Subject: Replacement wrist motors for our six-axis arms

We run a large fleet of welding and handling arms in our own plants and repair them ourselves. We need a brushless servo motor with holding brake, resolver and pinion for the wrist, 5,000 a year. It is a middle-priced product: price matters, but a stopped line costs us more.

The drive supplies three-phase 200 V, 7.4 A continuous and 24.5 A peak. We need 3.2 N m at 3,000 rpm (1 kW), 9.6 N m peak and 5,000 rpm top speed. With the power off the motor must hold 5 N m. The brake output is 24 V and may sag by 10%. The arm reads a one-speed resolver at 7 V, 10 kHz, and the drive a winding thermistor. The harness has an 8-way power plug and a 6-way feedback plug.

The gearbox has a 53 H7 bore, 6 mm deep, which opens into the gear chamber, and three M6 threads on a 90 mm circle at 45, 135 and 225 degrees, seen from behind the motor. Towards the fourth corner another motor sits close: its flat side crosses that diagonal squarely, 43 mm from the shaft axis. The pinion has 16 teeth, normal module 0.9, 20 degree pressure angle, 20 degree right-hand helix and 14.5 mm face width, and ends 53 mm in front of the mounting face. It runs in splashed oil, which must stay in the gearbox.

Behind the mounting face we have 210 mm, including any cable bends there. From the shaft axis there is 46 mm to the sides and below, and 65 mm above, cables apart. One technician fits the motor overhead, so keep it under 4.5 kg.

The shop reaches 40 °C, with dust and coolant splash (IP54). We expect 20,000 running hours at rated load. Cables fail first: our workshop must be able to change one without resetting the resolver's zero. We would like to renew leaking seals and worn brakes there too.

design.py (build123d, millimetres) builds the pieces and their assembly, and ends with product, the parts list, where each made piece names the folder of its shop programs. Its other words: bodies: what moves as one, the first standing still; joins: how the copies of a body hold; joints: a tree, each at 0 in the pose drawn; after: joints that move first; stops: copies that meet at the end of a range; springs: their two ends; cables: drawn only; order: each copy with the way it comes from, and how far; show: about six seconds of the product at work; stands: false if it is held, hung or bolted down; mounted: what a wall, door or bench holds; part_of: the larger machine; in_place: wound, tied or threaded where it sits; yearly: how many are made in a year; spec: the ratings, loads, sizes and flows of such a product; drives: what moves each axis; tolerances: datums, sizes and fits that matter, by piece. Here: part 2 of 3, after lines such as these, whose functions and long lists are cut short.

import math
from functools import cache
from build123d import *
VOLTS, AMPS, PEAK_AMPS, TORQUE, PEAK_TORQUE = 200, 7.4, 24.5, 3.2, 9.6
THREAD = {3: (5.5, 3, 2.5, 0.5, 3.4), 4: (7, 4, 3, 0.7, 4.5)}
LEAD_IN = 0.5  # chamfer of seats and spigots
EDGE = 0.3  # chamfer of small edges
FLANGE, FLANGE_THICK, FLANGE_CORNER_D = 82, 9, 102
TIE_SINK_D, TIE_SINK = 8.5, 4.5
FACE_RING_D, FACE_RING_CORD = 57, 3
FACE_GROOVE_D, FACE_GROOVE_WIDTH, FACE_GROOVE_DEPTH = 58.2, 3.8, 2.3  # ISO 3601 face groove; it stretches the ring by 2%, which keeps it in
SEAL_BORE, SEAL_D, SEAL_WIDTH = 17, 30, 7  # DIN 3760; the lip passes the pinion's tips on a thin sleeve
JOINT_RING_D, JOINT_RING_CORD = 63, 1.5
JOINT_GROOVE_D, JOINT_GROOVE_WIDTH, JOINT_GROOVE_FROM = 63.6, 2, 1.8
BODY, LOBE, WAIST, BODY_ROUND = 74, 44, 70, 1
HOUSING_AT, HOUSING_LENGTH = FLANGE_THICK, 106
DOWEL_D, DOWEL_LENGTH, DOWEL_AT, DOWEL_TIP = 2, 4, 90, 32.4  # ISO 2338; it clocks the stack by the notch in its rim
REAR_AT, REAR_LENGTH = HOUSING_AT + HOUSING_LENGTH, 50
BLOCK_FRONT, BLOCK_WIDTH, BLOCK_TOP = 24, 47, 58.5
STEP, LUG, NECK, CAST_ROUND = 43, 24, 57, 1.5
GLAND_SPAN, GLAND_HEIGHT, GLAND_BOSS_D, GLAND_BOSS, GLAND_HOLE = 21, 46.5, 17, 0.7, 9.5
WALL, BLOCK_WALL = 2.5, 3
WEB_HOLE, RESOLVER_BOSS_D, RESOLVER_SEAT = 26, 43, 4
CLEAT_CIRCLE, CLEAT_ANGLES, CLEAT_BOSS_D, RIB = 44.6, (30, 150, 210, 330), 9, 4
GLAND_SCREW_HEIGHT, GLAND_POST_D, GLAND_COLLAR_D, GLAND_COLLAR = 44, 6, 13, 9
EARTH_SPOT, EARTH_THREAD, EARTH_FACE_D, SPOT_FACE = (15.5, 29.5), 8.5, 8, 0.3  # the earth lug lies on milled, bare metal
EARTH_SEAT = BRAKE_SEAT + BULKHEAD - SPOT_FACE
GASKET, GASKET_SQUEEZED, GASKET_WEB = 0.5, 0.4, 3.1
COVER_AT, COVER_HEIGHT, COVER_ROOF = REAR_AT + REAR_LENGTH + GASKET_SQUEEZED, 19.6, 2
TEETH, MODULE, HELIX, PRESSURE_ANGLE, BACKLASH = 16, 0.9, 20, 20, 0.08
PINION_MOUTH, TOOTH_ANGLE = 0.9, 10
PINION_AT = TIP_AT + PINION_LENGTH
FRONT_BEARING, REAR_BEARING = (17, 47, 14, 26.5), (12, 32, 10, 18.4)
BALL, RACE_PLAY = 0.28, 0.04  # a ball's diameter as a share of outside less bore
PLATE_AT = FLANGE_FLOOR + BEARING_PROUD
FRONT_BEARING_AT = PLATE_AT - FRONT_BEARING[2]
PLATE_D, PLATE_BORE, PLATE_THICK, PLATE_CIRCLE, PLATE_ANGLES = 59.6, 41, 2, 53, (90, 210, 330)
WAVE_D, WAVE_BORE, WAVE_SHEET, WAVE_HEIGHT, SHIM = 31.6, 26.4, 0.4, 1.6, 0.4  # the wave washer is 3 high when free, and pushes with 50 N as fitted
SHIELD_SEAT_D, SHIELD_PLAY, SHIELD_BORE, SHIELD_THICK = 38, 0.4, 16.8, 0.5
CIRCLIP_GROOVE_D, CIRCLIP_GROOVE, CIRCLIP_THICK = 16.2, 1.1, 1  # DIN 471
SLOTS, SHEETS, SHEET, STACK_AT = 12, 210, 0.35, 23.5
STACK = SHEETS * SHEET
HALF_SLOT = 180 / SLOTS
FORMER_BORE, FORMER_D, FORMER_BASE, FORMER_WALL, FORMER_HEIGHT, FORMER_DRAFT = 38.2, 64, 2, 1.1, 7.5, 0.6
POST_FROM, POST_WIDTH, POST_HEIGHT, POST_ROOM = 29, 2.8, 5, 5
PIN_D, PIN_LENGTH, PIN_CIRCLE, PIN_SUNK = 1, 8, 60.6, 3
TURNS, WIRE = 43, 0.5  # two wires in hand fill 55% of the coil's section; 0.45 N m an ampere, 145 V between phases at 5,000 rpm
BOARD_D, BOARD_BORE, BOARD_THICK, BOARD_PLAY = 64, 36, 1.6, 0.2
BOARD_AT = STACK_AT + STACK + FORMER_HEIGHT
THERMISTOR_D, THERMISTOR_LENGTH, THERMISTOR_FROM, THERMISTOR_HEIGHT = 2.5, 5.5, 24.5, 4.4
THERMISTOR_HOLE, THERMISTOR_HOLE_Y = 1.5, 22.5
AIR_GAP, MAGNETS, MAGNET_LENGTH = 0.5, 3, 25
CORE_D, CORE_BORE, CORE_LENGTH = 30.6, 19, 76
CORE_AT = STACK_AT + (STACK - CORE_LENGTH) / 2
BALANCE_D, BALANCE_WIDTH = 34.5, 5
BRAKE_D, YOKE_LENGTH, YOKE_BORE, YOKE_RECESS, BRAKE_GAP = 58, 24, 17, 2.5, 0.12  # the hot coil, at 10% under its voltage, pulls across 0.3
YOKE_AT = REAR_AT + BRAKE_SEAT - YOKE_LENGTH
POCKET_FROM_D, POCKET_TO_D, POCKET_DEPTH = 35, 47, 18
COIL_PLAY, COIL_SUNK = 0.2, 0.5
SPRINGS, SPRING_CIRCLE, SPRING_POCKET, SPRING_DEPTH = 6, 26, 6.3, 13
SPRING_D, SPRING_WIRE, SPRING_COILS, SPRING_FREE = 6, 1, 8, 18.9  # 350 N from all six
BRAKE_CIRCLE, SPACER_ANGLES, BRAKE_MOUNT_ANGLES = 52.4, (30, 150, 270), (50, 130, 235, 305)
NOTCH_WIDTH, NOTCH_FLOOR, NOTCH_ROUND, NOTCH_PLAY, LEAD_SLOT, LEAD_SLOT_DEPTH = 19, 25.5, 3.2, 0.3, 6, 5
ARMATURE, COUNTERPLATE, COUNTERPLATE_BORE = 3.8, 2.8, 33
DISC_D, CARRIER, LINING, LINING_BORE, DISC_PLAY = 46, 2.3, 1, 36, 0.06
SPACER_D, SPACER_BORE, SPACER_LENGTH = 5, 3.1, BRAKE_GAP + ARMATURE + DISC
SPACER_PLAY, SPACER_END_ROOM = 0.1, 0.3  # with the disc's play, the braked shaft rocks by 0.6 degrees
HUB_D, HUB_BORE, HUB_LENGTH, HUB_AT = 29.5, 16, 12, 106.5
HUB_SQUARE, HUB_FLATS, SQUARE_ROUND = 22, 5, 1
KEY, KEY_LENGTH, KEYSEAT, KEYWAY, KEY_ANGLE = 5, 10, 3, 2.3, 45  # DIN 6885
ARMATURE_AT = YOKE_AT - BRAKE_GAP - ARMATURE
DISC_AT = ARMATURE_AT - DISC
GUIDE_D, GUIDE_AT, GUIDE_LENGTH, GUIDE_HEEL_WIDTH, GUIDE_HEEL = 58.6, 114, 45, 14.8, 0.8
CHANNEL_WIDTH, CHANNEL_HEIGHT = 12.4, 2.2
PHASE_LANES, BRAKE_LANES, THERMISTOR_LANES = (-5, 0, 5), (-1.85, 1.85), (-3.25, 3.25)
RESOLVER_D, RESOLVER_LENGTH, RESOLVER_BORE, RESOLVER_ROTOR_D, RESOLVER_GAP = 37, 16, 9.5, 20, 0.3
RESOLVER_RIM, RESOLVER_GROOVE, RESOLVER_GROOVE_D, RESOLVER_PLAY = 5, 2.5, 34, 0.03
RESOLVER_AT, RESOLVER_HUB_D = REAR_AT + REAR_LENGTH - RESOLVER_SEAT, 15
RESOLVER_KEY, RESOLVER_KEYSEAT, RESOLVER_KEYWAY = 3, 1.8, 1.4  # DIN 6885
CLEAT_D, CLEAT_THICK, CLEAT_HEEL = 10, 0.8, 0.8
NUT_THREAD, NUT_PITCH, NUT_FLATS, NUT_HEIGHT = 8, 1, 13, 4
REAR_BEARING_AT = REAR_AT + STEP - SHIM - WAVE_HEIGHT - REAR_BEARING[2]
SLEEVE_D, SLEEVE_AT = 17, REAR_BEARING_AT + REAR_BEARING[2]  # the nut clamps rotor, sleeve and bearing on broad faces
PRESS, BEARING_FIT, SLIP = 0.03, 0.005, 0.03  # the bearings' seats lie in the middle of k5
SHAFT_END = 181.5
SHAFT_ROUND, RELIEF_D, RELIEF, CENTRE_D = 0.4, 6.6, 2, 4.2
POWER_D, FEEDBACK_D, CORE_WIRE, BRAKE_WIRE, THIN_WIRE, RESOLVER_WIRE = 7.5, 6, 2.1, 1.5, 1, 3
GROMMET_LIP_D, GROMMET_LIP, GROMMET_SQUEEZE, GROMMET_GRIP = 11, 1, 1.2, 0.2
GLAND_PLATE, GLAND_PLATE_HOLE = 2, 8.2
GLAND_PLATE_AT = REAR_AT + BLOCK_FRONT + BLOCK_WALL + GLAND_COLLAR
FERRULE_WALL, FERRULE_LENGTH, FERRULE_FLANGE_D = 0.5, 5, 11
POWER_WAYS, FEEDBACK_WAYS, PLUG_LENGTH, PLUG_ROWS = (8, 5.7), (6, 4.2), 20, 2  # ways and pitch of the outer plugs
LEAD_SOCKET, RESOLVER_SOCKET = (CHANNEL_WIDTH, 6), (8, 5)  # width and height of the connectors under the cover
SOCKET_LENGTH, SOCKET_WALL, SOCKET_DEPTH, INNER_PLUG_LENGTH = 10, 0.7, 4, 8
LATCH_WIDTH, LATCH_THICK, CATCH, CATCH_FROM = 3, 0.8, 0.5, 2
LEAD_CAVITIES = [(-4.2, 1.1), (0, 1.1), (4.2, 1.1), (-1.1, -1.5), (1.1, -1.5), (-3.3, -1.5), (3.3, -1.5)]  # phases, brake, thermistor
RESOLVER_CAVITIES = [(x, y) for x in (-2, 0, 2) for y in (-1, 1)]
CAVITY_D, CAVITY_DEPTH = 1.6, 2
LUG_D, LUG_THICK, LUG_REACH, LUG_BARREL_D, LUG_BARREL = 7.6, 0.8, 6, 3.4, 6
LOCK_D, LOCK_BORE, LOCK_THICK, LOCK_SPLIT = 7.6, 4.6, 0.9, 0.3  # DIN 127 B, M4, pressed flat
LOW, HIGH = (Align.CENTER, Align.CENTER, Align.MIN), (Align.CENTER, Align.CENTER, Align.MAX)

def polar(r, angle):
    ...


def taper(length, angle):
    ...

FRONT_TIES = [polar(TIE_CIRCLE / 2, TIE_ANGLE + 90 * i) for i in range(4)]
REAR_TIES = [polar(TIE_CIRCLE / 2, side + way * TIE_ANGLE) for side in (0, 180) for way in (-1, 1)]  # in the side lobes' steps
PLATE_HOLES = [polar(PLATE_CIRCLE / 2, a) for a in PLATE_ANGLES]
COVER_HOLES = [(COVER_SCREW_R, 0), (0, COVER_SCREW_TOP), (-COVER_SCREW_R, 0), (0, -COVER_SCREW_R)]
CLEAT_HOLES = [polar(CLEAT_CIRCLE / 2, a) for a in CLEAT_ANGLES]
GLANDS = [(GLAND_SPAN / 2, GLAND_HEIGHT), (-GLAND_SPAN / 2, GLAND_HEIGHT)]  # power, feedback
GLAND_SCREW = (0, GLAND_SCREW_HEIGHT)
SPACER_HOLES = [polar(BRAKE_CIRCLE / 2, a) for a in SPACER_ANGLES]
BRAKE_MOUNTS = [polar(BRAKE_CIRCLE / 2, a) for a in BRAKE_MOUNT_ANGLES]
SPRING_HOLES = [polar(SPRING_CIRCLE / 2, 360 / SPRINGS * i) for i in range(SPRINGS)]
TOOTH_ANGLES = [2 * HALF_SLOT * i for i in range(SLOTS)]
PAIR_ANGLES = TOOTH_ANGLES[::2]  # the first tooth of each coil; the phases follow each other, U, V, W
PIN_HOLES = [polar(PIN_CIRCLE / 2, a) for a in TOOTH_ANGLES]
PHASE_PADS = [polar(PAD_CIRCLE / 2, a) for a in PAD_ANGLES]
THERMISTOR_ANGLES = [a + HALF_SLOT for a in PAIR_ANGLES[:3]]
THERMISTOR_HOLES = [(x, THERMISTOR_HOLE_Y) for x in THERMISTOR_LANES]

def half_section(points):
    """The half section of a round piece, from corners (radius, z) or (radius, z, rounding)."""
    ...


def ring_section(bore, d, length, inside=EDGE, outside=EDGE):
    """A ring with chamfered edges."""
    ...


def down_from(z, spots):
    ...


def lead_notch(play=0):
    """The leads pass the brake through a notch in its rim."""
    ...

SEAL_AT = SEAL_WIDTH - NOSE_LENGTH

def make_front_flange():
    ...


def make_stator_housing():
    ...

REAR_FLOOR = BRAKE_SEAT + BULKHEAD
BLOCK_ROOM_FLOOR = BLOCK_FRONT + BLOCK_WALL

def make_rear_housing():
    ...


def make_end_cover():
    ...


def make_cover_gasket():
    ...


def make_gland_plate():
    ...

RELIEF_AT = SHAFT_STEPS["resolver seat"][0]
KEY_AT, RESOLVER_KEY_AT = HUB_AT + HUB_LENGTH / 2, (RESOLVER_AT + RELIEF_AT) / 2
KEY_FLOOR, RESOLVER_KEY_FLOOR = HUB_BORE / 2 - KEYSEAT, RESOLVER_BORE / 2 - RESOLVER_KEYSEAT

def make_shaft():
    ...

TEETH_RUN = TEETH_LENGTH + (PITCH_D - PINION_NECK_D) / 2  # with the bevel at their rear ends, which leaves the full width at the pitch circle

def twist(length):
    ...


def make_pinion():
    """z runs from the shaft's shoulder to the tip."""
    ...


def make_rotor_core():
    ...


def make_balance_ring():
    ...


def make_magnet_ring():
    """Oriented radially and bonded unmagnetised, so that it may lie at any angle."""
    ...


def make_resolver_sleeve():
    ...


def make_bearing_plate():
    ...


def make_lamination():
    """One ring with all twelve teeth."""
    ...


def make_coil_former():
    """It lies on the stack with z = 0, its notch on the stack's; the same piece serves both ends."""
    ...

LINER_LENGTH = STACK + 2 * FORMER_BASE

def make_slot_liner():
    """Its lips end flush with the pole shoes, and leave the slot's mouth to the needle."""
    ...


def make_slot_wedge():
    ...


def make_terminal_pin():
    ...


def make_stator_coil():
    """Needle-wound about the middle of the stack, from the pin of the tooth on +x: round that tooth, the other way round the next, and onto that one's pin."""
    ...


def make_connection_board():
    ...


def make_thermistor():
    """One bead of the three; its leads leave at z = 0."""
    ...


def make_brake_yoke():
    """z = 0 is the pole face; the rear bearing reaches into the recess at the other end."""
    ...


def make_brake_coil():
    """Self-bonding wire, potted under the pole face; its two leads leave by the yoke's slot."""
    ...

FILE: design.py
def make_brake_spring():
    with BuildPart() as spring:
        with BuildSketch():
            Circle(SPRING_D / 2)
            Circle(SPRING_D / 2 - SPRING_WIRE, mode=Mode.SUBTRACT)
        extrude(amount=SPRING_DEPTH + BRAKE_GAP)
    return spring.part


def make_armature(stock=0):
    """Three milled slots guide it on the spacers; the blank has stock in them."""
    with BuildPart() as armature:
        with BuildSketch():
            Circle(BRAKE_D / 2)
            add(lead_notch(NOTCH_PLAY), mode=Mode.SUBTRACT)
            Circle(YOKE_BORE / 2, mode=Mode.SUBTRACT)
            with Locations(*[Rot(0, 0, a) * Pos(BRAKE_CIRCLE / 2 + SPACER_D / 2 - SPACER_END_ROOM, 0) for a in SPACER_ANGLES]):
                SlotCenterToCenter(SPACER_D, SPACER_D + SPACER_PLAY - 2 * stock, mode=Mode.SUBTRACT)
        extrude(amount=ARMATURE)
    return armature.part


def make_counterplate():
    with BuildPart() as plate:
        with BuildSketch():
            Circle(BRAKE_D / 2)
            add(lead_notch(NOTCH_PLAY), mode=Mode.SUBTRACT)
            Circle(COUNTERPLATE_BORE / 2, mode=Mode.SUBTRACT)
            with Locations(*SPACER_HOLES):
                Circle(THREAD[3][4] / 2, mode=Mode.SUBTRACT)
        extrude(amount=COUNTERPLATE)
    return plate.part


def make_brake_spacer():
    with BuildPart() as spacer:
        with BuildSketch():
            Circle(SPACER_D / 2)
            Circle(SPACER_BORE / 2, mode=Mode.SUBTRACT)
        extrude(amount=SPACER_LENGTH)
    return spacer.part


def make_friction_disc(stock=0):
    """The steel carrier of the linings; its square hole, broached from a blank with stock, lets it float along the hub."""
    square = HUB_SQUARE + DISC_PLAY - 2 * stock
    with BuildPart() as disc:
        with BuildSketch():
            Circle(DISC_D / 2)
            RectangleRounded(square, square, SQUARE_ROUND, mode=Mode.SUBTRACT)
        extrude(amount=CARRIER)
    return disc.part


def make_brake_lining():
    with BuildPart() as lining:
        with BuildSketch():
            Circle(DISC_D / 2)
            Circle(LINING_BORE / 2, mode=Mode.SUBTRACT)
        extrude(amount=LINING)
    return lining.part


def make_brake_hub():
    """Four flats reach through the disc, each with a lead-in; the keyway points into a corner of their square."""
    flat, shoulder = HUB_SQUARE / 2, HUB_LENGTH - HUB_FLATS
    with BuildPart() as step:
        extrude(half_section([(flat, shoulder), (HUB_D, shoulder), (HUB_D, HUB_LENGTH), (flat - EDGE, HUB_LENGTH), (flat, HUB_LENGTH - EDGE)]), HUB_D / 2, both=True)
    with BuildPart() as hub:
        revolve(ring_section(HUB_BORE, HUB_D, HUB_LENGTH, LEAD_IN), Axis.Z)
        with PolarLocations(0, 4):
            add(step.part, mode=Mode.SUBTRACT)
        with Locations(Rot(0, 0, KEY_ANGLE)):
            Box(HUB_BORE / 2 + KEYWAY, KEY, HUB_LENGTH, align=(Align.MIN, Align.CENTER, Align.MIN), mode=Mode.SUBTRACT)
    return hub.part


def make_lead_guide():
    """It roofs the leads in the brake's notch and carries their socket; z points away from the shaft, and -y to the rear."""
    heel_from = YOKE_AT + YOKE_LENGTH - GUIDE_AT
    with BuildPart() as guide:
        with BuildSketch(Plane.XZ):
            add(lead_notch())
            Circle(GUIDE_D / 2, mode=Mode.INTERSECT)
        extrude(amount=GUIDE_LENGTH)
        with BuildSketch(Plane.XZ.offset(heel_from)):  # the heel stands on the yoke's rear face, and takes the plug's push
            with Locations((0, NOTCH_FLOOR)):
                Rectangle(GUIDE_HEEL_WIDTH, 2 * GUIDE_HEEL)
        extrude(amount=GUIDE_LENGTH - heel_from)
        with BuildSketch(Plane.XZ):
            with Locations((0, NOTCH_FLOOR)):
                Rectangle(CHANNEL_WIDTH, 2 * CHANNEL_HEIGHT)
        extrude(amount=GUIDE_LENGTH, mode=Mode.SUBTRACT)
    return guide.part


def make_dust_shield():
    with BuildPart() as shield:
        with BuildSketch():
            Circle((SHIELD_SEAT_D - SHIELD_PLAY) / 2)
            Circle(SHIELD_BORE / 2, mode=Mode.SUBTRACT)
        extrude(amount=SHIELD_THICK)
    return shield.part


# ---------------------------------------------------------------- bought parts


def make_screw(d, length):
    head, height, key, pitch, _ = THREAD[d]
    tip = 0.7 * pitch
    with BuildPart() as screw:
        revolve(half_section([(0, -length), (d / 2 - tip, -length), (d / 2, tip - length), (d / 2, 0), (head / 2, 0), (head / 2, 0.9 * height), (0.45 * head, height), (0, height)]), Axis.Z)
        with BuildSketch(Plane.XY.offset(height)):
            RegularPolygon(key / 2, 6, major_radius=False)
        extrude(amount=-0.55 * height, mode=Mode.SUBTRACT)
    return screw.part


def make_resolver_nut():
    with BuildPart() as nut:
        revolve(ring_section(NUT_THREAD, NUT_FLATS + 2.2, NUT_HEIGHT, EDGE, 1), Axis.Z)
        with BuildSketch():
            RegularPolygon(NUT_FLATS / 2, 6, major_radius=False)
        extrude(amount=NUT_HEIGHT, mode=Mode.INTERSECT)
    return nut.part


def make_inner_ring(bore, d, width, rim):
    with BuildPart() as ring:
        revolve(ring_section(bore, rim, width, LEAD_IN, 0.1), Axis.Z)
        with Locations((0, 0, width / 2)):
            Torus((bore + d) / 4, BALL * (d - bore) / 2 + RACE_PLAY, mode=Mode.SUBTRACT)
    return ring.part


def make_outer_ring(bore, d, width, rim):
    """With the row of balls, and both seals, which lie a little back from its faces."""
    seal, race, r = rim / 2 + 0.05, d / 2 - (d - rim) / 5.5, d / 2
    with BuildPart() as ring:
        revolve(half_section([(seal, EDGE), (race, EDGE), (race, 0), (r - LEAD_IN, 0), (r, LEAD_IN), (r, width - LEAD_IN), (r - LEAD_IN, width), (race, width), (race, width - EDGE), (seal, width - EDGE)]), Axis.Z)
        with Locations((0, 0, width / 2)):
            Torus((bore + d) / 4, BALL * (d - bore) / 2)
    return ring.part


def make_o_ring(bore, cord):
    with BuildPart() as ring:
        Torus((bore + cord) / 2, cord / 2)
    return ring.part


def make_shaft_seal():
    """The air side lies on z = 0; the open side with the garter spring faces the oil."""
    r, h, w = (SEAL_BORE - SLIP) / 2, (SEAL_D - SEAL_BORE + SLIP) / 2, SEAL_WIDTH
    case = [(0.93, 0), (1, 0.1), (1, 0.9), (0.93, 1), (0.8, 1), (0.76, 0.95), (0.76, 0.28)]
    lips = [(0.3, 0.28), (0.25, 0.42), (0.3, 0.56), (0.3, 0.76), (0.42, 0.8), (0.42, 0.88), (0.34, 0.95), (0.23, 0.95), (0, 0.72), (0.205, 0.28), (0.2, 0.2), (0, 0.1), (0, 0.04), (0.22, 0)]
    with BuildPart() as seal:
        revolve(half_section([(r + a * h, b * w) for a, b in case] + [(r + a * w, b * w) for a, b in lips]), Axis.Z)
        with Locations((0, 0, 0.66 * w)):
            Torus(r + 0.34 * w, 0.07 * w)
    return seal.part


def make_circlip():
    inner, back, lug, lug_width, gap, hole = CIRCLIP_GROOVE_D / 2, 2.3, 3.8, 3.4, 3.3, 1.7  # DIN 471, 17 x 1
    across = (gap + lug_width) / 2
    with BuildPart() as ring:
        with BuildSketch():
            with Locations((0, 0.2 * back)):
                Circle(inner + 0.8 * back)
            with Locations((-across, -0.6 * inner), (across, -0.6 * inner)):
                Rectangle(lug_width, inner + lug, align=(Align.CENTER, Align.MAX))
            Circle(inner + lug, mode=Mode.INTERSECT)
            Circle(inner, mode=Mode.SUBTRACT)
            Rectangle(gap, inner + 2 * lug, align=(Align.CENTER, Align.MAX), mode=Mode.SUBTRACT)
            down = math.sqrt((inner + lug - hole) ** 2 - across**2)
            with Locations((-across, -down), (across, -down)):
                Circle(hole / 2, mode=Mode.SUBTRACT)
        extrude(amount=CIRCLIP_THICK)
    return ring.part


def make_wave_washer():
    wave = (WAVE_HEIGHT - WAVE_SHEET) / 2
    rims = [Edge.make_spline([(*polar(d / 2, a), wave + wave * math.cos(math.radians(3 * a))) for a in range(0, 360, 10)], periodic=True) for d in (WAVE_BORE, WAVE_D)]
    with BuildPart() as washer:
        extrude(Face.make_surface_from_curves(*rims), amount=WAVE_SHEET, dir=(0, 0, 1))
    return washer.part


def make_shim():
    with BuildPart() as shim:
        with BuildSketch():
            Circle(WAVE_D / 2)
            Circle(WEB_HOLE / 2, mode=Mode.SUBTRACT)
        extrude(amount=SHIM)
    return shim.part


def make_key(size):
    with BuildPart() as key:
        with BuildSketch():
            SlotOverall(KEY_LENGTH, size)
        extrude(amount=size)
        chamfer(key.edges().group_by(Axis.Z)[0] + key.edges().group_by(Axis.Z)[-1], EDGE)
    return key.part


def make_dowel():
    with BuildPart() as dowel:
        Cylinder(DOWEL_D / 2, DOWEL_LENGTH, align=LOW)
        chamfer(dowel.edges().filter_by(GeomType.CIRCLE), DOWEL_D / 10)
    return dowel.part


def make_resolver_stator():
    """A steel case with the cleats' groove; inside it the transformer's ring and the wound stack."""
    r, groove, bore, head = (RESOLVER_D - RESOLVER_PLAY) / 2, RESOLVER_GROOVE_D / 2, RESOLVER_ROTOR_D / 2 + RESOLVER_GAP, RESOLVER_ROTOR_D / 2 + 2
    rim, end = RESOLVER_RIM, RESOLVER_LENGTH
    with BuildPart() as stator:
        revolve(half_section([
            (bore, 1), (groove - 1, 1), (groove - 1, 0), (r - EDGE, 0), (r, EDGE), (r, rim), (groove, rim), (groove, rim + RESOLVER_GROOVE), (r, rim + RESOLVER_GROOVE), (r, end),
            (groove, end), (groove, end - 3), (groove - 1, end - 3), (groove - 1, end - 0.5, 1), (head, end - 0.5, 1), (head, end - 3), (bore, end - 3), (bore, end - 7), (head, end - 7), (head, 6), (bore, 6),
        ]), Axis.Z)
    return stator.part


def make_resolver_rotor():
    r, bore, hub, end = RESOLVER_ROTOR_D / 2, RESOLVER_BORE / 2, RESOLVER_HUB_D / 2, RESOLVER_LENGTH
    with BuildPart() as rotor:
        revolve(half_section([
            (bore, EDGE), (bore + EDGE, 0), (hub, 0), (hub, 1), (r, 1), (r, 6), (r - 1.5, 6), (r - 1.5, end - 7), (r, end - 7), (r, end - 3),
            (r - 1, end - 3), (r - 1, end - 1, 0.8), (hub, end - 1), (hub, end), (bore, end),
        ]), Axis.Z)
        Box(bore + RESOLVER_KEYWAY, RESOLVER_KEY, end, align=(Align.MIN, Align.CENTER, Align.MIN), mode=Mode.SUBTRACT)
    return rotor.part


def make_cleat():
    """Its heel, on +x, stands on the housing and is lower than the resolver's rim, so that its toe springs on that rim."""
    with BuildPart() as cleat:
        Cylinder(CLEAT_D / 2, CLEAT_HEEL + CLEAT_THICK, align=LOW)
        with Locations((CLEAT_D / 4, 0, 0)):
            Box(CLEAT_D, CLEAT_D, CLEAT_HEEL, align=(Align.MAX, Align.CENTER, Align.MIN), mode=Mode.SUBTRACT)
        Hole(THREAD[3][4] / 2)
    return cleat.part


def make_grommet(cable):
    """z = 0 is the inside of the block's wall; the cable squeezes the neck by a fifth, and the gland plate the collar."""
    wall, collar = BLOCK_WALL + GLAND_BOSS, GLAND_COLLAR + GROMMET_SQUEEZE
    bore = round(GLAND_HOLE - (GLAND_HOLE - cable) / (1 - GROMMET_GRIP), 1)
    with BuildPart() as grommet:
        revolve(half_section([
            (bore / 2, -wall - GROMMET_LIP), (GROMMET_LIP_D / 2, -wall - GROMMET_LIP, 0.7), (GROMMET_LIP_D / 2, -wall), (GLAND_HOLE / 2, -wall), (GLAND_HOLE / 2, 0),
            (GLAND_COLLAR_D / 2, 0), (GLAND_COLLAR_D / 2, collar), (bore / 2, collar),
        ]), Axis.Z)
    return grommet.part


def make_ferrule(cable):
    """Crimped on the cable's sheath; its flange bears on the gland plate and takes the pull."""
    bore, r = cable / 2, cable / 2 + FERRULE_WALL
    with BuildPart() as ferrule:
        revolve(half_section([(bore, 0), (FERRULE_FLANGE_D / 2, 0), (FERRULE_FLANGE_D / 2, FERRULE_WALL), (r, FERRULE_WALL), (r, FERRULE_LENGTH), (bore, FERRULE_LENGTH)]), Axis.Z)
    return ferrule.part


def make_earth_lug():
    """An angled ring terminal: its barrel stands up beside the screw."""
    with BuildPart() as lug:
        with BuildSketch():
            Circle(LUG_D / 2)
            Rectangle(LUG_REACH + LUG_BARREL_D / 2, LUG_BARREL_D + 0.2, align=(Align.MIN, Align.CENTER))
            Circle(THREAD[4][4] / 2, mode=Mode.SUBTRACT)
        extrude(amount=LUG_THICK)
        with BuildSketch(Plane.XY.offset(LUG_THICK)):
            with Locations((LUG_REACH - 0.1, 0)):
                Circle(LUG_BARREL_D / 2)
                Circle(CORE_WIRE / 2 + 0.1, mode=Mode.SUBTRACT)
        extrude(amount=LUG_BARREL)
    return lug.part


def make_lock_washer():
    with BuildPart() as washer:
        Cylinder(LOCK_D / 2, LOCK_THICK, align=LOW)
        Hole(LOCK_BORE / 2)
        with Locations(Pos(LOCK_D / 2, 0, LOCK_THICK / 2) * Rot(30, 0, 0)):
            Box(LOCK_D / 2, LOCK_SPLIT, 4 * LOCK_THICK, mode=Mode.SUBTRACT)
    return washer.part


def plug_cavities(ways, pitch):
    columns = ways // PLUG_ROWS
    return [((i - (columns - 1) / 2) * pitch, (j - (PLUG_ROWS - 1) / 2) * pitch) for i in range(columns) for j in range(PLUG_ROWS)]


def make_plug(ways, pitch):
    """A keyed crimp housing; the wires enter at z = 0."""
    width, height, cavities = (ways // PLUG_ROWS + 0.6) * pitch, (PLUG_ROWS + 0.4) * pitch, plug_cavities(ways, pitch)
    with BuildPart() as plug:
        with BuildSketch():
            RectangleRounded(width, height, BODY_ROUND)
        extrude(amount=PLUG_LENGTH / 2)
        with Locations(*down_from(PLUG_LENGTH / 2, cavities)):
            Box(0.85 * pitch, 0.85 * pitch, PLUG_LENGTH / 2, align=LOW)
        with BuildSketch(Plane.XZ):  # the latch
            with BuildLine():
                Polyline((width / 2, 1), (width / 2 + 6, 0), (width / 2 + 8, 2), (width / 2 + 3, 9), (width / 2 + 3, 14), (width / 2 + 1, 14), (width / 2, 9), close=True)
            make_face()
        extrude(amount=height / 4, both=True)
        with Locations(*cavities):
            Cylinder(CORE_WIRE / 2 + 0.3, 4, align=LOW, mode=Mode.SUBTRACT)
        with Locations(*down_from(PLUG_LENGTH, cavities)):
            Cylinder(CORE_WIRE / 2, 8, align=HIGH, mode=Mode.SUBTRACT)
    return plug.part


def keyed_mouth(width, height):
    """Two cut corners let the plug in one way only."""
    with BuildSketch() as mouth:
        Rectangle(width - 2 * SOCKET_WALL, height - 2 * SOCKET_WALL)
        chamfer(mouth.vertices().group_by(Axis.Y)[0], SOCKET_WALL)
    return mouth.sketch


def make_socket(width, height, cavities):
    """z = 0 is its mouth, and the wires enter at the other end; the catch has a ramp for the plug's latch."""
    with BuildPart() as socket:
        Box(width, height, SOCKET_LENGTH, align=HIGH)
        extrude(keyed_mouth(width, height), SOCKET_DEPTH, dir=(0, 0, -1), mode=Mode.SUBTRACT)
        with BuildSketch(Plane.YZ):
            with BuildLine():
                Polyline((height / 2, 0), (height / 2 + CATCH, CATCH - CATCH_FROM), (height / 2 + CATCH, -CATCH_FROM), (height / 2, -CATCH_FROM), close=True)
            make_face()
        extrude(amount=LATCH_WIDTH / 2, both=True)
        with Locations(*down_from(-SOCKET_LENGTH, cavities)):
            Cylinder(CAVITY_D / 2, CAVITY_DEPTH, align=LOW, mode=Mode.SUBTRACT)
    return socket.part


def make_inner_plug(width, height, cavities):
    """Its shoulder lies on the socket's mouth, at z = 0."""
    top, arm, root, barb = height / 2, height / 2 + CATCH + 0.1, INNER_PLUG_LENGTH - 2, -CATCH_FROM - 0.05
    with BuildPart() as plug:
        Box(width, height, INNER_PLUG_LENGTH, align=LOW)
        extrude(keyed_mouth(width - 0.1, height - 0.1), SOCKET_DEPTH - EDGE, dir=(0, 0, -1))
        with BuildSketch(Plane.YZ):  # the latch
            with BuildLine():
                Polyline(
                    (top, root), (arm, root), (arm, barb), (top + 0.1, barb), (top + 0.1, barb - CATCH), (arm, barb - 3 * CATCH),
                    (arm + LATCH_THICK, barb - 3 * CATCH), (arm + LATCH_THICK, INNER_PLUG_LENGTH), (top, INNER_PLUG_LENGTH), close=True,
                )
            make_face()
        extrude(amount=LATCH_WIDTH / 2, both=True)
        with Locations(*down_from(INNER_PLUG_LENGTH, cavities)):
            Cylinder(CAVITY_D / 2, CAVITY_DEPTH, align=HIGH, mode=Mode.SUBTRACT)
    return plug.part


# ---------------------------------------------------------------- assembly

MOTOR = Plane(origin=(0, 0, FLANGE / 2), x_dir=(-1, 0, 0), z_dir=(0, 1, 0))
POWER_PLUG = Plane(origin=(-84, 16, 58), x_dir=(-0.5, -0.8, -0.3), z_dir=(0.7, -0.55, 0.3))
FEEDBACK_PLUG = Plane(origin=(-62, -22, 72), x_dir=(0, 1, 0), z_dir=(0, 0, -1))
LEAD_PLUG = Plane(origin=(0, NOTCH_FLOOR + CHANNEL_HEIGHT - LEAD_SOCKET[1] / 2, GUIDE_AT + GUIDE_LENGTH + SOCKET_DEPTH), x_dir=(1, 0, 0), z_dir=(0, 0, 1))
RESOLVER_PLUG = Plane(origin=(-13, 31, RESOLVER_AT + 13), x_dir=(-1, 0, 0), z_dir=(0, 1, 0))
STACK_END, FERRULE_AT = STACK_AT + STACK, GLAND_PLATE_AT + GLAND_PLATE


def at(station, spot=(0, 0), turn=0):
    """The place of a piece whose z points to the rear."""
    return MOTOR.location * Pos(*spot, station) * Rot(0, 0, turn)


def facing_front(station, spot=(0, 0), turn=0):
    return at(station, spot, turn) * Rot(180, 0, 0)


if __name__ == "__main__":
    lamination, former, liner, coil = make_lamination(), make_coil_former(), make_slot_liner(), make_stator_coil()
    magnet, balance_ring, spring, spacer, cleat = make_magnet_ring(), make_balance_ring(), make_brake_spring(), make_brake_spacer(), make_cleat()
    wedge, pin, thermistor, lining = make_slot_wedge(), make_terminal_pin(), make_thermistor(), make_brake_lining()
    joint_ring = make_o_ring(JOINT_RING_D, JOINT_RING_CORD)
    m3x6, m3x8, m3x10, m3x16, m3x25 = (make_screw(3, length) for length in (6, 8, 10, 16, 25))
    m4x8, m4x12, m4x50 = (make_screw(4, length) for length in (8, 12, 50))
    groove = JOINT_GROOVE_FROM + JOINT_GROOVE_WIDTH / 2
    end = REAR_AT + REAR_LENGTH
    assembly = Compound(children=[
        at(0) * make_front_flange(),  # Front flange-1
        at(HOUSING_AT) * make_stator_housing(),  # Stator housing-1
        at(DOWEL_AT, (-DOWEL_TIP, 0)) * Rot(0, -90, 0) * make_dowel(),  # Stator dowel-1
        at(REAR_AT) * make_rear_housing(),  # Rear housing-1
        at(COVER_AT) * make_end_cover(),  # End cover-1
        at(end - (GASKET - GASKET_SQUEEZED) / 2) * make_cover_gasket(),  # Cover gasket-1
        at(FACE_GROOVE_DEPTH - FACE_RING_CORD / 2) * make_o_ring(FACE_RING_D, FACE_RING_CORD),  # Face O-ring-1
        *[at(z) * joint_ring for z in (HOUSING_AT + groove, REAR_AT - groove)],  # Joint O-ring
        facing_front(SEAL_AT) * make_shaft_seal(),  # Shaft seal-1
        *[facing_front(TIE_SINK, spot) * m4x12 for spot in FRONT_TIES],  # Flange screw
        *[at(REAR_AT + STEP, spot) * m4x50 for spot in REAR_TIES],  # Rear screw
        *[at(COVER_AT + COVER_HEIGHT - SPOT_FACE, spot) * m3x25 for spot in COVER_HOLES],  # Cover screw
        *[at(STACK_AT + i * SHEET) * lamination for i in range(SHEETS)],  # Stator lamination
        *[place * former for place in (facing_front(STACK_AT), at(STACK_END))],  # Coil former
        *[at(STACK_END + POST_HEIGHT - PIN_SUNK, spot) * pin for spot in PIN_HOLES],  # Terminal pin
        *[at(STACK_AT - FORMER_BASE, turn=a + HALF_SLOT) * liner for a in TOOTH_ANGLES],  # Slot liner
        *[at(STACK_AT + STACK / 2, turn=a) * coil for a in PAIR_ANGLES],  # Stator coil
        *[at(STACK_AT - FORMER_BASE, turn=a + HALF_SLOT) * wedge for a in TOOTH_ANGLES],  # Slot wedge
        at(BOARD_AT) * make_connection_board(),  # Connection board-1
        *[at(STACK_END + THERMISTOR_HEIGHT, polar(THERMISTOR_FROM, a), a) * Rot(0, 90, 0) * thermistor for a in THERMISTOR_ANGLES],  # Thermistor
        at(0) * make_shaft(),  # Shaft-1
        facing_front(PINION_AT, turn=twist(TEETH_RUN) - TOOTH_ANGLE) * make_pinion(),  # Pinion-1
        at(CORE_AT) * make_rotor_core(),  # Rotor core-1
        *[at(CORE_AT + (i + 0.5) * CORE_LENGTH / MAGNETS - MAGNET_LENGTH / 2) * magnet for i in range(MAGNETS)],  # Magnet ring
        *[at(z) * balance_ring for z in (CORE_AT - BALANCE_WIDTH, CORE_AT + CORE_LENGTH)],  # Balance ring
        at(FRONT_BEARING_AT) * make_inner_ring(*FRONT_BEARING),  # Front bearing inner ring-1
        at(FRONT_BEARING_AT) * make_outer_ring(*FRONT_BEARING),  # Front bearing outer ring-1
        at(FRONT_BEARING_AT - CIRCLIP_THICK) * make_circlip(),  # Circlip-1
        at(PLATE_AT) * make_bearing_plate(),  # Bearing plate-1
        *[at(PLATE_AT + PLATE_THICK, spot) * m3x6 for spot in PLATE_HOLES],  # Bearing plate screw
        at(REAR_BEARING_AT) * make_inner_ring(*REAR_BEARING),  # Rear bearing inner ring-1
        at(REAR_BEARING_AT) * make_outer_ring(*REAR_BEARING),  # Rear bearing outer ring-1
        at(REAR_BEARING_AT + REAR_BEARING[2]) * make_wave_washer(),  # Wave washer-1
        at(REAR_AT + STEP - SHIM) * make_shim(),  # Shim-1
        at(KEY_AT, (KEY_FLOOR, 0)) * Rot(0, 90, 0) * make_key(KEY),  # Key-1
        at(HUB_AT, turn=-KEY_ANGLE) * make_brake_hub(),  # Brake hub-1
        at(YOKE_AT) * make_brake_yoke(),  # Brake yoke-1
        at(YOKE_AT + COIL_SUNK) * make_brake_coil(),  # Brake coil-1
        *[at(YOKE_AT - BRAKE_GAP, spot) * spring for spot in SPRING_HOLES],  # Brake spring
        at(ARMATURE_AT) * make_armature(),  # Brake armature-1
        at(DISC_AT + LINING, turn=-KEY_ANGLE) * make_friction_disc(),  # Friction disc-1
        *[at(z) * lining for z in (DISC_AT, ARMATURE_AT - LINING)],  # Brake lining
        *[at(DISC_AT, spot) * spacer for spot in SPACER_HOLES],  # Brake spacer
        at(DISC_AT - COUNTERPLATE) * make_counterplate(),  # Counterplate-1
        *[facing_front(DISC_AT - COUNTERPLATE, spot) * m3x16 for spot in SPACER_HOLES],  # Counterplate screw
        at(YOKE_AT + YOKE_LENGTH - YOKE_RECESS) * make_dust_shield(),  # Dust shield-1
        *[at(REAR_AT + REAR_FLOOR, spot) * m3x10 for spot in BRAKE_MOUNTS],  # Brake screw
        at(GUIDE_AT) * Rot(-90, 0, 0) * make_lead_guide(),  # Lead guide-1
        MOTOR.location * LEAD_PLUG.location * make_socket(*LEAD_SOCKET, LEAD_CAVITIES),  # Lead socket-1
        MOTOR.location * LEAD_PLUG.location * make_inner_plug(*LEAD_SOCKET, LEAD_CAVITIES),  # Lead plug-1
        at(SLEEVE_AT) * make_resolver_sleeve(),  # Resolver sleeve-1
        at(RESOLVER_KEY_AT, (RESOLVER_KEY_FLOOR, 0)) * Rot(0, 90, 0) * make_key(RESOLVER_KEY),  # Resolver key-1
        at(RESOLVER_AT) * make_resolver_stator(),  # Resolver stator-1
        at(RESOLVER_AT) * make_resolver_rotor(),  # Resolver rotor-1
        at(RESOLVER_AT + RESOLVER_LENGTH) * make_resolver_nut(),  # Resolver nut-1

        *[at(end, spot, a) * cleat for spot, a in zip(CLEAT_HOLES, CLEAT_ANGLES)],  # Resolver cleat
        *[at(end + CLEAT_HEEL + CLEAT_THICK, spot) * m3x8 for spot in CLEAT_HOLES],  # Cleat screw
        MOTOR.location * RESOLVER_PLUG.location * make_socket(*RESOLVER_SOCKET, RESOLVER_CAVITIES),  # Resolver socket-1
        MOTOR.location * RESOLVER_PLUG.location * make_inner_plug(*RESOLVER_SOCKET, RESOLVER_CAVITIES),  # Resolver plug-1
        at(REAR_AT + BLOCK_ROOM_FLOOR, GLANDS[0]) * make_grommet(POWER_D),  # Power grommet-1
        at(REAR_AT + BLOCK_ROOM_FLOOR, GLANDS[1]) * make_grommet(FEEDBACK_D),  # Feedback grommet-1
        at(GLAND_PLATE_AT) * make_gland_plate(),  # Gland plate-1
        at(FERRULE_AT, GLAND_SCREW) * m3x8,  # Gland screw-1
        at(FERRULE_AT, GLANDS[0]) * make_ferrule(POWER_D),  # Power ferrule-1
        at(FERRULE_AT, GLANDS[1]) * make_ferrule(FEEDBACK_D),  # Feedback ferrule-1
        at(REAR_AT + EARTH_SEAT, EARTH_SPOT, 90) * make_earth_lug(),  # Earth lug-1
        at(REAR_AT + EARTH_SEAT + LUG_THICK, EARTH_SPOT) * make_lock_washer(),  # Earth washer-1
        at(REAR_AT + EARTH_SEAT + LUG_THICK + LOCK_THICK, EARTH_SPOT) * m4x8,  # Earth screw-1
        MOTOR.location * POWER_PLUG.location * make_plug(*POWER_WAYS),  # Power plug-1
        MOTOR.location * FEEDBACK_PLUG.location * make_plug(*FEEDBACK_WAYS),  # Feedback plug-1
    ])


# ---------------------------------------------------------------- product


def point(x, y, station):
    return [round(v, 2) for v in MOTOR.from_local_coords((x, y, station))]


def way(x, y, z):
    return [round(v, 3) for v in (MOTOR.x_dir * x + MOTOR.y_dir * y + MOTOR.z_dir * z).normalized()]


def copies(name, count):
    return [f"{name}-{i + 1}" for i in range(count)]


def cable(d, finish, *stations):
    """Stations are (x, y, station), or that and the cable's direction there."""
    return {"d": d, "finish": finish, "through": [["frame", point(*s[:3]), *([way(*s[3])] if len(s) > 3 else [])] for s in stations]}


def on_plug(plug, spot, z, sense=1):
    """A station on a plug's own axes, with the cable running along its z."""
    return (*plug.from_local_coords((*spot, z)), tuple(sense * plug.z_dir))


def made(folder, material, finish, **more):
    return {"folder": folder, "material": material, "finish": finish, **more}


def bought(name, material, finish, grams, **more):
    return {"bought": name, "material": material, "finish": finish, "grams": grams, **more}


def screw(size):
    return {"bought": f"ISO4762 {size}", "finish": "blackened steel"}


FRONT, REAR = way(0, 0, -1), way(0, 0, 1)
AHEAD, BACK = (0, 0, -1), (0, 0, 1)
LAMINATIONS, LINERS, WEDGES = copies("Stator lamination", SHEETS), copies("Slot liner", SLOTS), copies("Slot wedge", SLOTS)
COILS, PINS, THERMISTORS = copies("Stator coil", len(PAIR_ANGLES)), copies("Terminal pin", SLOTS), copies("Thermistor", len(THERMISTOR_ANGLES))
LININGS, CLEATS = copies("Brake lining", 2), copies("Resolver cleat", len(CLEAT_ANGLES))
MAGNET_RINGS, BALANCE_RINGS, BRAKE_SPRINGS = copies("Magnet ring", MAGNETS), copies("Balance ring", 2), copies("Brake spring", SPRINGS)
TOOTH_PUSH = (1, -taper(1, PRESSURE_ANGLE) / math.cos(math.radians(HELIX)), -taper(1, HELIX))  # round, inward and along the shaft
RESOLVER = "frameless brushless resolver, size 15, one speed, 7 V 10 kHz"

SHEATH_AT = FERRULE_AT + FERRULE_LENGTH + 1  # where both sheaths end inside the block
SHEATH_END, SHEATH_WAY = (-100, 37, 61), (-0.7, -0.4, -0.6)
POWER_SHEATH = [(*GLANDS[0], SHEATH_AT, AHEAD), (*GLANDS[0], REAR_AT + BLOCK_FRONT - 2, AHEAD), (2, 46.5, 121), (-14, 46, 114), (-35, 44, 109), (-55, 42.5, 99), (-68, 44, 88), (-79, 44, 77), (-89, 42, 68), (*SHEATH_END, SHEATH_WAY)]
FEEDBACK_SHEATH = [(*GLANDS[1], SHEATH_AT, AHEAD), (*GLANDS[1], REAR_AT + BLOCK_FRONT - 2, AHEAD), (-5, 52, 126), (2, 59, 113), (0, 61, 100), (-13, 58, 93), (-27, 46, 94), (-44, 31, 96), (-57, 12, 90), (-62, 0, 80), on_plug(FEEDBACK_PLUG, (0, 0), 0)]

BOARD_TOP, LANE_Y = BOARD_AT + BOARD_THICK, NOTCH_FLOOR + CHANNEL_HEIGHT / 2
UNDER_BOARD, CORE_R = BOARD_AT - THIN_WIRE / 2 - 0.05, 2.2
RED, WHITE, BLUE, GREEN, BLACK = "#d8352c plastic", "white plastic", "#1f5fd0 plastic", "#3f8f5a plastic", "black plastic"
CORES = [  # diameter, colour and place in the sheath, in the order of the socket's cavities
    (CORE_WIRE, RED, polar(CORE_R, 210)), (CORE_WIRE, WHITE, polar(CORE_R, 270)), (CORE_WIRE, BLUE, polar(CORE_R, 330)),
    (BRAKE_WIRE, BLACK, polar(CORE_R, 122)), (BRAKE_WIRE, BLACK, polar(CORE_R, 80)), (THIN_WIRE, BLUE, polar(CORE_R, 163)), (THIN_WIRE, BLACK, (0, 0)),
]


def through_guide(lane, mouth=GUIDE_AT):
    return [(lane, LANE_Y, mouth, BACK), (lane, LANE_Y, YOKE_AT + YOKE_LENGTH, BACK)]


def from_coil(lane):
    """Out of the brake's coil, and round into the guide."""
    bend = LANE_Y - POCKET_TO_D / 2 + 2 * COIL_PLAY
    return [(lane, LANE_Y - bend, YOKE_AT + LEAD_SLOT_DEPTH / 2, (0, 1, 0)), (lane, LANE_Y, YOKE_AT + LEAD_SLOT_DEPTH / 2 + bend, BACK), through_guide(lane)[1]]


def over_heads(r, start, end):
    """Along the coil heads, under the board."""
    steps = round(abs(end - start) / 10)
    return [(*polar(r, start + (end - start) * i / steps), UNDER_BOARD) for i in range(steps + 1)]


def from_bead(i, side):
    """Out of a thermistor's inner end, and up between the coil heads."""
    angle, z = THERMISTOR_ANGLES[i], STACK_END + THERMISTOR_HEIGHT
    return [(*polar(THERMISTOR_FROM, angle + side), z, (*polar(-1, angle), 0.3)), (*polar(THERMISTOR_FROM - 2, angle + 4 * side), z + 1.7)]


def between_beads(i):
    start, end = THERMISTOR_ANGLES[i:i + 2]
    return [*from_bead(i, 1), *over_heads(THERMISTOR_FROM - 1, start + 12, end - 12), *[s[:3] for s in from_bead(i + 1, -1)[::-1]]]


def through_board(hole):
    return [(*hole, BOARD_AT + LEAD_IN, BACK), (*hole, BOARD_TOP, BACK), *through_guide(hole[0], DISC_AT - COUNTERPLATE)]


def into_sheath(spot):
    x, y = GLANDS[0][0] + spot[0], GLANDS[0][1] + spot[1]
    return [(x, y, SHEATH_AT + 10, AHEAD), (x, y, SHEATH_AT, AHEAD)]


def from_lead_plug(cavity, spot):
    """A loop under the cover; the thin cores pass outside the thick ones."""
    start, end = on_plug(LEAD_PLUG, cavity, INNER_PLUG_LENGTH), into_sheath(spot)
    crest = COVER_AT + COVER_HEIGHT - COVER_ROOF - (3 if cavity[1] > 0 else 1)
    return [start, ((start[0] + end[0][0]) / 2, (start[1] + end[0][1]) / 2, crest), *end]


def to_plug(spot, cavity, *between):
    start = Plane(SHEATH_END, x_dir=(-0.6, 0, 0.7), z_dir=SHEATH_WAY).from_local_coords(spot)
    return [(*start, SHEATH_WAY), *between, on_plug(POWER_PLUG, plug_cavities(*POWER_WAYS)[cavity], 1)]


LEADS = [
    *[[(*pad, BOARD_TOP, BACK), *through_guide(lane)] for pad, lane in zip(PHASE_PADS, PHASE_LANES)],
    *[from_coil(lane) for lane in BRAKE_LANES],
    [*from_bead(2, 1), *over_heads(THERMISTOR_HOLE_Y - 1.5, 132, 108), *through_board(THERMISTOR_HOLES[0])],
    [*from_bead(0, -1), *over_heads(THERMISTOR_HOLE_Y - 1.5, 18, 72), *through_board(THERMISTOR_HOLES[1])],
]
EARTH_BARREL = (EARTH_SPOT[0], EARTH_SPOT[1] + LUG_REACH, REAR_AT + EARTH_SEAT + LUG_BARREL)
RESOLVER_LEAD = (*polar(RESOLVER_D / 2, 125), RESOLVER_AT + 13, (*polar(1, 125), 0))

# Motor rail: three-phase 200 V from the cabinet's drive (fuses and contactors are there), 7.4 A rated and 24.5 A peak, by the red, white and blue cores (1.5 mm2), the power plug (26 A) and the lead plug (30 A) to the board
# Earth: the green core (1.5 mm2) to the lug on the rear housing; bare joint faces and spigots bond stator housing and flange, and four screws the cover
# Brake rail: 24 V, 0.67 A cold and 0.5 A warm, from the cabinet's brake output, by two black cores and the lead plug to the coil; the stop circuit drops it, and the springs brake
# Thermistors: one in each phase, in series, by a thin blue and a thin black core to the drive's temperature input
# Resolver: 7 V, 10 kHz, 50 mA from the arm's measuring board; excitation, sine and cosine pairs in the feedback cable
CABLES = [
    cable(POWER_D, "#45484b rubber", *POWER_SHEATH),
    cable(FEEDBACK_D, "#45484b rubber", *FEEDBACK_SHEATH),
    # inside the motor
    *[cable(THIN_WIRE, BLACK, *between_beads(i)) for i in range(len(THERMISTORS) - 1)],
    *[cable(d, colour, *lead, on_plug(LEAD_PLUG, cavity, -SOCKET_LENGTH)) for (d, colour, _), lead, cavity in zip(CORES, LEADS, LEAD_CAVITIES)],
    *[cable(d, colour, *from_lead_plug(cavity, spot)) for (d, colour, spot), cavity in zip(CORES, LEAD_CAVITIES)],
    cable(CORE_WIRE, GREEN, (*EARTH_BARREL, BACK), (17.5, 33, COVER_AT + 8, BACK), (16, 40.5, COVER_AT + 15.5), *into_sheath(polar(CORE_R, 30))),  # twice the slack of the live cores, so that it parts last
    cable(RESOLVER_WIRE, "grey plastic", RESOLVER_LEAD, on_plug(RESOLVER_PLUG, (0, 0), -SOCKET_LENGTH)),
    cable(RESOLVER_WIRE, "grey plastic", on_plug(RESOLVER_PLUG, (0, 0), INNER_PLUG_LENGTH), (*GLANDS[1], SHEATH_AT + 7, AHEAD), (*GLANDS[1], SHEATH_AT, AHEAD)),
    # between the power cable's sheath and its plug
    cable(CORE_WIRE, RED, *to_plug((-2, 0), 2, (-99, 29, 56), (-95, 22, 56))),
    cable(CORE_WIRE, WHITE, *to_plug((0, 2), 0, (-100, 32, 54), (-92, 26, 53))),
    cable(CORE_WIRE, BLUE, *to_plug((2, 0), 4, (-106, 28, 58), (-100, 20, 56))),
    cable(CORE_WIRE, GREEN, *to_plug((0, -2), 5, (-106, 27, 62), (-101, 15, 61))),
    cable(BRAKE_WIRE, BLACK, *to_plug((1.8, 1.8), 6, (-109, 28, 56), (-106, 15, 55))),
    cable(BRAKE_WIRE, BLACK, *to_plug((1.8, -1.8), 7, (-112, 27, 60), (-108, 14, 59))),
    cable(THIN_WIRE, BLUE, *to_plug((-1.8, -1.8), 3, (-108, 30, 60), (-106, 22, 59))),
    cable(THIN_WIRE, BLACK, *to_plug((0, 0), 1, (-110, 36, 60), (-115, 29, 62), (-108, 19, 63))),
]


def held_close(face, register, z, size, *seats, floors=()):
    """A seating face and its register are the datums; each seat (d, z, size) runs true to them, and each floor (r, z, band) keeps its depth."""
    features = [{"at": [d / 2, 0, level], "size": band, "position": 0.03} for d, level, band in seats]
    features += [{"at": [r, 0, level], "place": band} for r, level, band in floors]
    return {"general": "ISO 2768-mK", "datums": [face, [register, 0, z]], "features": [{"at": [register, 0, z], "size": size}, *features]}


def held_thick(r, thickness, band, *more):
    """One of the pieces whose thicknesses set the brake's gap or the resolver's place."""
    return {"datums": [[r, 0, 0]], "features": [{"at": [r, 0, thickness], "place": band}, *more]}


def put(names, side=REAR, travel=30, **more):
    return {"put": [names] if isinstance(names, str) else names, "from": side, "travel": travel, **more}


product = {
    "name": "Robot wrist servo motor with brake, resolver and pinion",
    "yearly": 5000,
    "part_of": "industrial robot arm",
    "stands": False,
    "mounted": ["Front flange-1"],
    "pieces": {
        "Front flange": made("front_flange", "aluminium A380", "aluminium"),
        "Stator housing": made("stator_housing", "aluminium 6063-T6", "#c6c7c1 paint"),
        "Rear housing": made("rear_housing", "aluminium A380", "#b0b1aa paint"),
        "End cover": made("end_cover", "aluminium A380", "#c6c7c1 paint"),
        "Cover gasket": made("cover_gasket", "rubber NBR", "black rubber"),
        "Gland plate": made("gland_plate", "galvanised steel DX51D", "zinc steel"),
        "Stator lamination": made("stator_lamination", "electrical steel M270-35A", "dark grey steel"),
        "Coil former": made("coil_former", "PBT-GF30 V0", "black plastic"),
        "Slot liner": made("slot_liner", "PET", "white plastic", flexible=True),  # aramid-faced polyester film, class F
        "Slot wedge": made("slot_wedge", "PET", "white plastic", flexible=True),  # the same laminate
        "Connection board": made("connection_board", "FR4", "green plastic"),
        "Shaft": made("shaft", "alloy steel 42CrMo4", "steel", threads=[{"male": True, "d": NUT_THREAD, "pitch": NUT_PITCH, "from": [0, 0, RELIEF_AT + RELIEF], "to": [0, 0, SHAFT_END]}]),
        "Pinion": made("pinion", "case-hardening steel 16MnCr5", "steel"),
        "Rotor core": made("rotor_core", "free-cutting steel 11SMnPb30", "steel"),
        "Balance ring": made("balance_ring", "brass C360", "brass"),
        "Resolver sleeve": made("resolver_sleeve", "free-cutting steel 11SMnPb30", "steel"),
        "Bearing plate": made("bearing_plate", "galvanised steel DX51D", "zinc steel"),
        "Brake yoke": made("brake_yoke", "mild steel S235", "zinc steel"),
        "Brake spring": made("brake_spring", "spring steel", "steel"),
        "Brake armature": made("brake_armature", "mild steel S235", "steel"),
        "Friction disc": made("friction_disc", "steel C45", "steel"),
        "Brake spacer": made("brake_spacer", "stainless steel 303", "stainless steel"),
        "Counterplate": made("counterplate", "mild steel S235", "steel"),
        "Brake hub": made("brake_hub", "steel C45", "steel"),
        "Dust shield": made("dust_shield", "stainless steel 304", "stainless steel"),
        "Lead guide": made("lead_guide", "PBT-GF30 V0", "black plastic"),
        "Stator coil": bought(f"enamelled copper winding wire {WIRE} mm, class H, two in hand, {TURNS} turns on each of two teeth, 0.67 ohm", "copper", "copper", 53),
        "Brake coil": bought("self-bonding copper winding wire 0.28 mm, 1000 turns, 36 ohm: brake coil 24 V 16 W for 5 N m", "copper", "copper", 71),
        "Brake lining": bought(f"resin-bonded friction ring {DISC_D} x {LINING_BORE} x {LINING}, friction 0.4 dry, to 250 C", "bakelite", "#5a4632 plastic", 1.3),  # ground with its carrier after bonding
        "Magnet ring": bought(f"sintered neodymium ring magnet 37 x 31 x {MAGNET_LENGTH}, N42SH, radially oriented, unmagnetised", "neodymium", "nickel", 60),
        "Thermistor": bought("triple PTC thermistor 145 C, DIN 44082", "ceramic", "blue plastic", 0.1),
        "Terminal pin": bought(f"tinned terminal pin {PIN_D} x {PIN_LENGTH} with knurled foot, for coil formers", "brass", "tin", 0.05),
        "Stator dowel": {"bought": f"ISO2338 {DOWEL_D}x{DOWEL_LENGTH}"},
        "Resolver stator": bought(RESOLVER, "steel", "stainless steel", 62),
        "Resolver rotor": bought(RESOLVER, "steel", "copper", 22),
        "Resolver cleat": bought("synchro spring cleat 10 x 0.8, for M3", "stainless spring steel 301", "stainless steel", 0.5, flexible=True),
        "Resolver nut": {"bought": "ISO4035 M8x1"},
        "Front bearing inner ring": bought("deep groove ball bearing 6303-2RS, clearance C3, 17 x 47 x 14", "steel", "steel", 32),
        "Front bearing outer ring": bought("deep groove ball bearing 6303-2RS, clearance C3, 17 x 47 x 14", "steel", "steel", 83),
        "Rear bearing inner ring": {"bought": "BEARING 6201"},
        "Rear bearing outer ring": {"bought": "BEARING 6201"},
        "Circlip": bought("shaft circlip DIN 471 17 x 1, groove 16.2 x 1.1", "spring steel", "blackened spring steel", 0.833, flexible=True),
        "Wave washer": bought("wave spring washer for bearing 6201, 31.6 x 26.4 x 0.4, 50 N", "spring steel", "bright steel", 0.744, flexible=True),
        "Shim": bought("bearing shim 26 x 31.6 x 0.4, steel", "steel", "bright steel", 0.8),
        "Key": bought("parallel key DIN6885 A 5 x 5 x 10, steel C45", "steel C45", "bright steel", 1.75),
        "Resolver key": bought("parallel key DIN6885 A 3 x 3 x 10, steel C45", "steel C45", "bright steel", 0.66),
        "Shaft seal": bought("rotary shaft seal 17 x 30 x 7, type AS, FKM", "rubber FKM", "black rubber", 7.5),
        "Face O-ring": {"bought": f"ORING {FACE_RING_D}x{FACE_RING_CORD}", "material": "rubber FKM", "finish": "black rubber"},
        "Joint O-ring": {"bought": "ORING 63x1.5", "material": "rubber NBR", "finish": "black rubber"},
        "Power grommet": bought("rubber cable grommet with collar, for a 9.5 mm hole, cable 7.5", "rubber NBR", "black rubber", 1.4),
        "Feedback grommet": bought("rubber cable grommet with collar, for a 9.5 mm hole, cable 6", "rubber NBR", "black rubber", 1.7),
        "Power ferrule": bought("flanged crimp ferrule for cable 7.5", "brass", "tin", 0.7),
        "Feedback ferrule": bought("flanged crimp ferrule for cable 6", "brass", "tin", 0.7),
        "Earth lug": bought("crimp ring terminal M4, bare, 0.5-1.5 mm2", "copper, tinned", "tin", 0.6),
        "Earth washer": bought("spring lock washer M4, DIN 127 B, 4.1 x 7.6 x 0.9", "zinc steel", "zinc steel", 0.186),
        "Power plug": bought("keyed crimp plug, 8 ways, pitch 5.7, 600 V 26 A, with contacts", "PA6 V0", "black plastic", 12),
        "Feedback plug": bought("keyed crimp plug, 6 ways, with gold contacts", "PA6 V0", "black plastic", 4),
        "Lead socket": bought("keyed hybrid crimp socket, 3 ways 500 V 30 A and 4 signal ways, 125 C, with contacts", "PBT-GF30 V0", "black plastic", 2),
        "Lead plug": bought("latching hybrid crimp plug, 3 ways 500 V 30 A and 4 signal ways, 125 C, with contacts", "PBT-GF30 V0", "black plastic", 2.5),
        "Resolver socket": bought("keyed crimp socket, 6 ways, pitch 2, with gold contacts", "PA6 V0", "white plastic", 0.6),
        "Resolver plug": bought("latching crimp plug, 6 ways, pitch 2, with gold contacts", "PA6 V0", "white plastic", 0.7),
        # The resolver's nut and all screws but those of earth lug and cover go in with medium thread lock
        "Flange screw": screw("M4x12"),
        "Rear screw": screw("M4x50"),
        "Cover screw": screw("M3x25"),
        "Bearing plate screw": screw("M3x6"),
        "Counterplate screw": screw("M3x16"),
        "Brake screw": screw("M3x10"),
        "Cleat screw": screw("M3x8"),
        "Gland screw": screw("M3x8"),
        "Earth screw": screw("M4x8"),
    },
    "bodies": {
        "frame": ["Front flange-1"],
        "rotor": ["Shaft-1", "Pinion-1", "Rotor core-1", *MAGNET_RINGS, *BALANCE_RINGS, "Front bearing inner ring-1", "Rear bearing inner ring-1", "Circlip-1", "Key-1", "Brake hub-1", "Friction disc-1", *LININGS, "Resolver sleeve-1", "Resolver key-1", "Resolver rotor-1", "Resolver nut-1"],  # the disc also floats along its hub
        "armature": ["Brake armature-1"],
    },
    "joins": [
        *[[sheet, "Stator housing-1", "press"] for sheet in LAMINATIONS],  # the housing is shrunk on, over a retaining compound that holds when it is hot
        *[[a, b, "glue"] for a, b in zip(LAMINATIONS, LAMINATIONS[1:])],  # bonding varnish
        ["Stator dowel-1", "Stator housing-1", "press"],  # sealed by the same compound
        *[[pin, "Coil former-2", "press"] for pin in PINS],
        *[[pin, COILS[i // 2], "solder"] for i, pin in enumerate(PINS)],
        *[[pin, "Connection board-1", "solder"] for pin in PINS],
        *[[coil, "Coil former-1", "tie"] for coil in COILS],
        *[[wedge, liner, "glue"] for wedge, liner in zip(WEDGES, LINERS)],  # by the winding's varnish
        *[[bead, coil, "glue"] for bead, coil in zip(THERMISTORS, COILS)],
        ["Pinion-1", "Shaft-1", "press"],  # cold, with retaining compound
        ["Rotor core-1", "Shaft-1", "press"],  # shrunk on
        *[[ring, "Shaft-1", "press"] for ring in BALANCE_RINGS],
        *[[ring, "Rotor core-1", "glue"] for ring in MAGNET_RINGS + BALANCE_RINGS],  # the brass rings' fit slackens when hot
        ["Front bearing inner ring-1", "Shaft-1", "press"],
        ["Rear bearing inner ring-1", "Shaft-1", "press"],
        ["Circlip-1", "Shaft-1", "snap"],
        ["Brake hub-1", "Shaft-1", "press"],
        ["Shaft seal-1", "Front flange-1", "press"],
        ["Face O-ring-1", "Front flange-1", "press"],  # stretched into its groove
        ["Brake coil-1", "Brake yoke-1", "glue"],
        ["Dust shield-1", "Brake yoke-1", "glue"],
        *[[lining, "Friction disc-1", "glue"] for lining in LININGS],
        ["Lead guide-1", "Brake yoke-1", "glue"],
        ["Lead socket-1", "Lead guide-1", "glue"],
        ["Lead plug-1", "Lead socket-1", "snap"],
        ["Resolver plug-1", "Resolver socket-1", "snap"],
    ],
    "joints": [
        {"name": "shaft", "type": "hinge", "on": "frame", "moves": "rotor", "at": point(0, 0, 0), "axis": FRONT, "after": {"brake": BRAKE_GAP}},
        {"name": "brake", "type": "slide", "on": "frame", "moves": "armature", "at": point(0, 0, ARMATURE_AT), "axis": REAR, "range": [0, BRAKE_GAP]},
    ],
    "stops": [
        {"joint": "brake", "at": 0, "between": ["Brake armature-1", "Brake lining-2"]},
        {"joint": "brake", "at": BRAKE_GAP, "between": ["Brake armature-1", "Brake yoke-1"]},
    ],
    "springs": [{"copy": name, "from": ["armature", point(*spot, YOKE_AT - BRAKE_GAP)], "to": ["frame", point(*spot, YOKE_AT + SPRING_DEPTH)]} for name, spot in zip(BRAKE_SPRINGS, SPRING_HOLES)],
    "drives": [{"joint": "shaft", "by": [LAMINATIONS[SHEETS // 2], "Magnet ring-2"], "rated": TORQUE, "peak": PEAK_TORQUE, "speed": 30000, "brake": True}],
    "cables": CABLES,
    "order": [
        {"group": "stator", "steps": [
            {"put": [LAMINATIONS[0]]},
            *[put(sheet, travel=2) for sheet in LAMINATIONS[1:]],  # on a mandrel, with their notches on its key
            put(LINERS, travel=LINER_LENGTH + 2),
            put("Coil former-1", FRONT, 5),
            put("Coil former-2", REAR, 5),
            put(PINS, travel=8),
            {"put": COILS, "in_place": "wound"},  # and varnished, once wedges, thermistors and board are on
            put(WEDGES, travel=LINER_LENGTH + 10),
            put(THERMISTORS, travel=8),
            put("Connection board-1", travel=8),
        ]},
        {"group": "rotor", "steps": [
            {"put": ["Shaft-1"]},
            put("Balance ring-1", travel=168),
            put("Rotor core-1", travel=163),
            *[put(ring, travel=163) for ring in MAGNET_RINGS],
            put("Balance ring-2", travel=90),  # then balanced; one pulse magnetises all rings, 10 poles with 6 degrees of skew, in a head that is keyed to the keyseats
            put("Key-1", way(1, 0, 0), 10),
            put("Brake hub-1", travel=80),
            put("Bearing plate-1", FRONT, 65),
            put(["Front bearing inner ring-1", "Front bearing outer ring-1"], FRONT, 66),
            put("Circlip-1", FRONT, 50),  # over a thin sleeve, which spares the seal's land
            put("Front flange-1", FRONT, 72),
            put(copies("Bearing plate screw", 3), travel=12),
            put("Shaft seal-1", FRONT, 40),
            put("Pinion-1", FRONT, 25),  # the shaft stands on its rear shoulder, so that no bearing takes the press's 10 kN
            put("Joint O-ring-1", travel=180),
        ]},
        {"group": "disc", "steps": [
            {"put": ["Friction disc-1"]},
            put("Brake lining-1", FRONT, 5),
            put("Brake lining-2", REAR, 5),
        ]},
        {"group": "brake", "steps": [
            {"put": ["Brake yoke-1"]},
            put("Brake coil-1", FRONT, 20),
            put("Dust shield-1", travel=6),
            put(BRAKE_SPRINGS, FRONT, 16),
            put("Brake armature-1", FRONT, 6),
            put(copies("Brake spacer", 3), FRONT, 10),
            put("@disc", FRONT, 8),  # centred on a mandrel until the springs hold it
            put("Counterplate-1", FRONT, 6),
            put(copies("Counterplate screw", 3), FRONT, 20),  # then run in, and tried for torque and release
        ]},
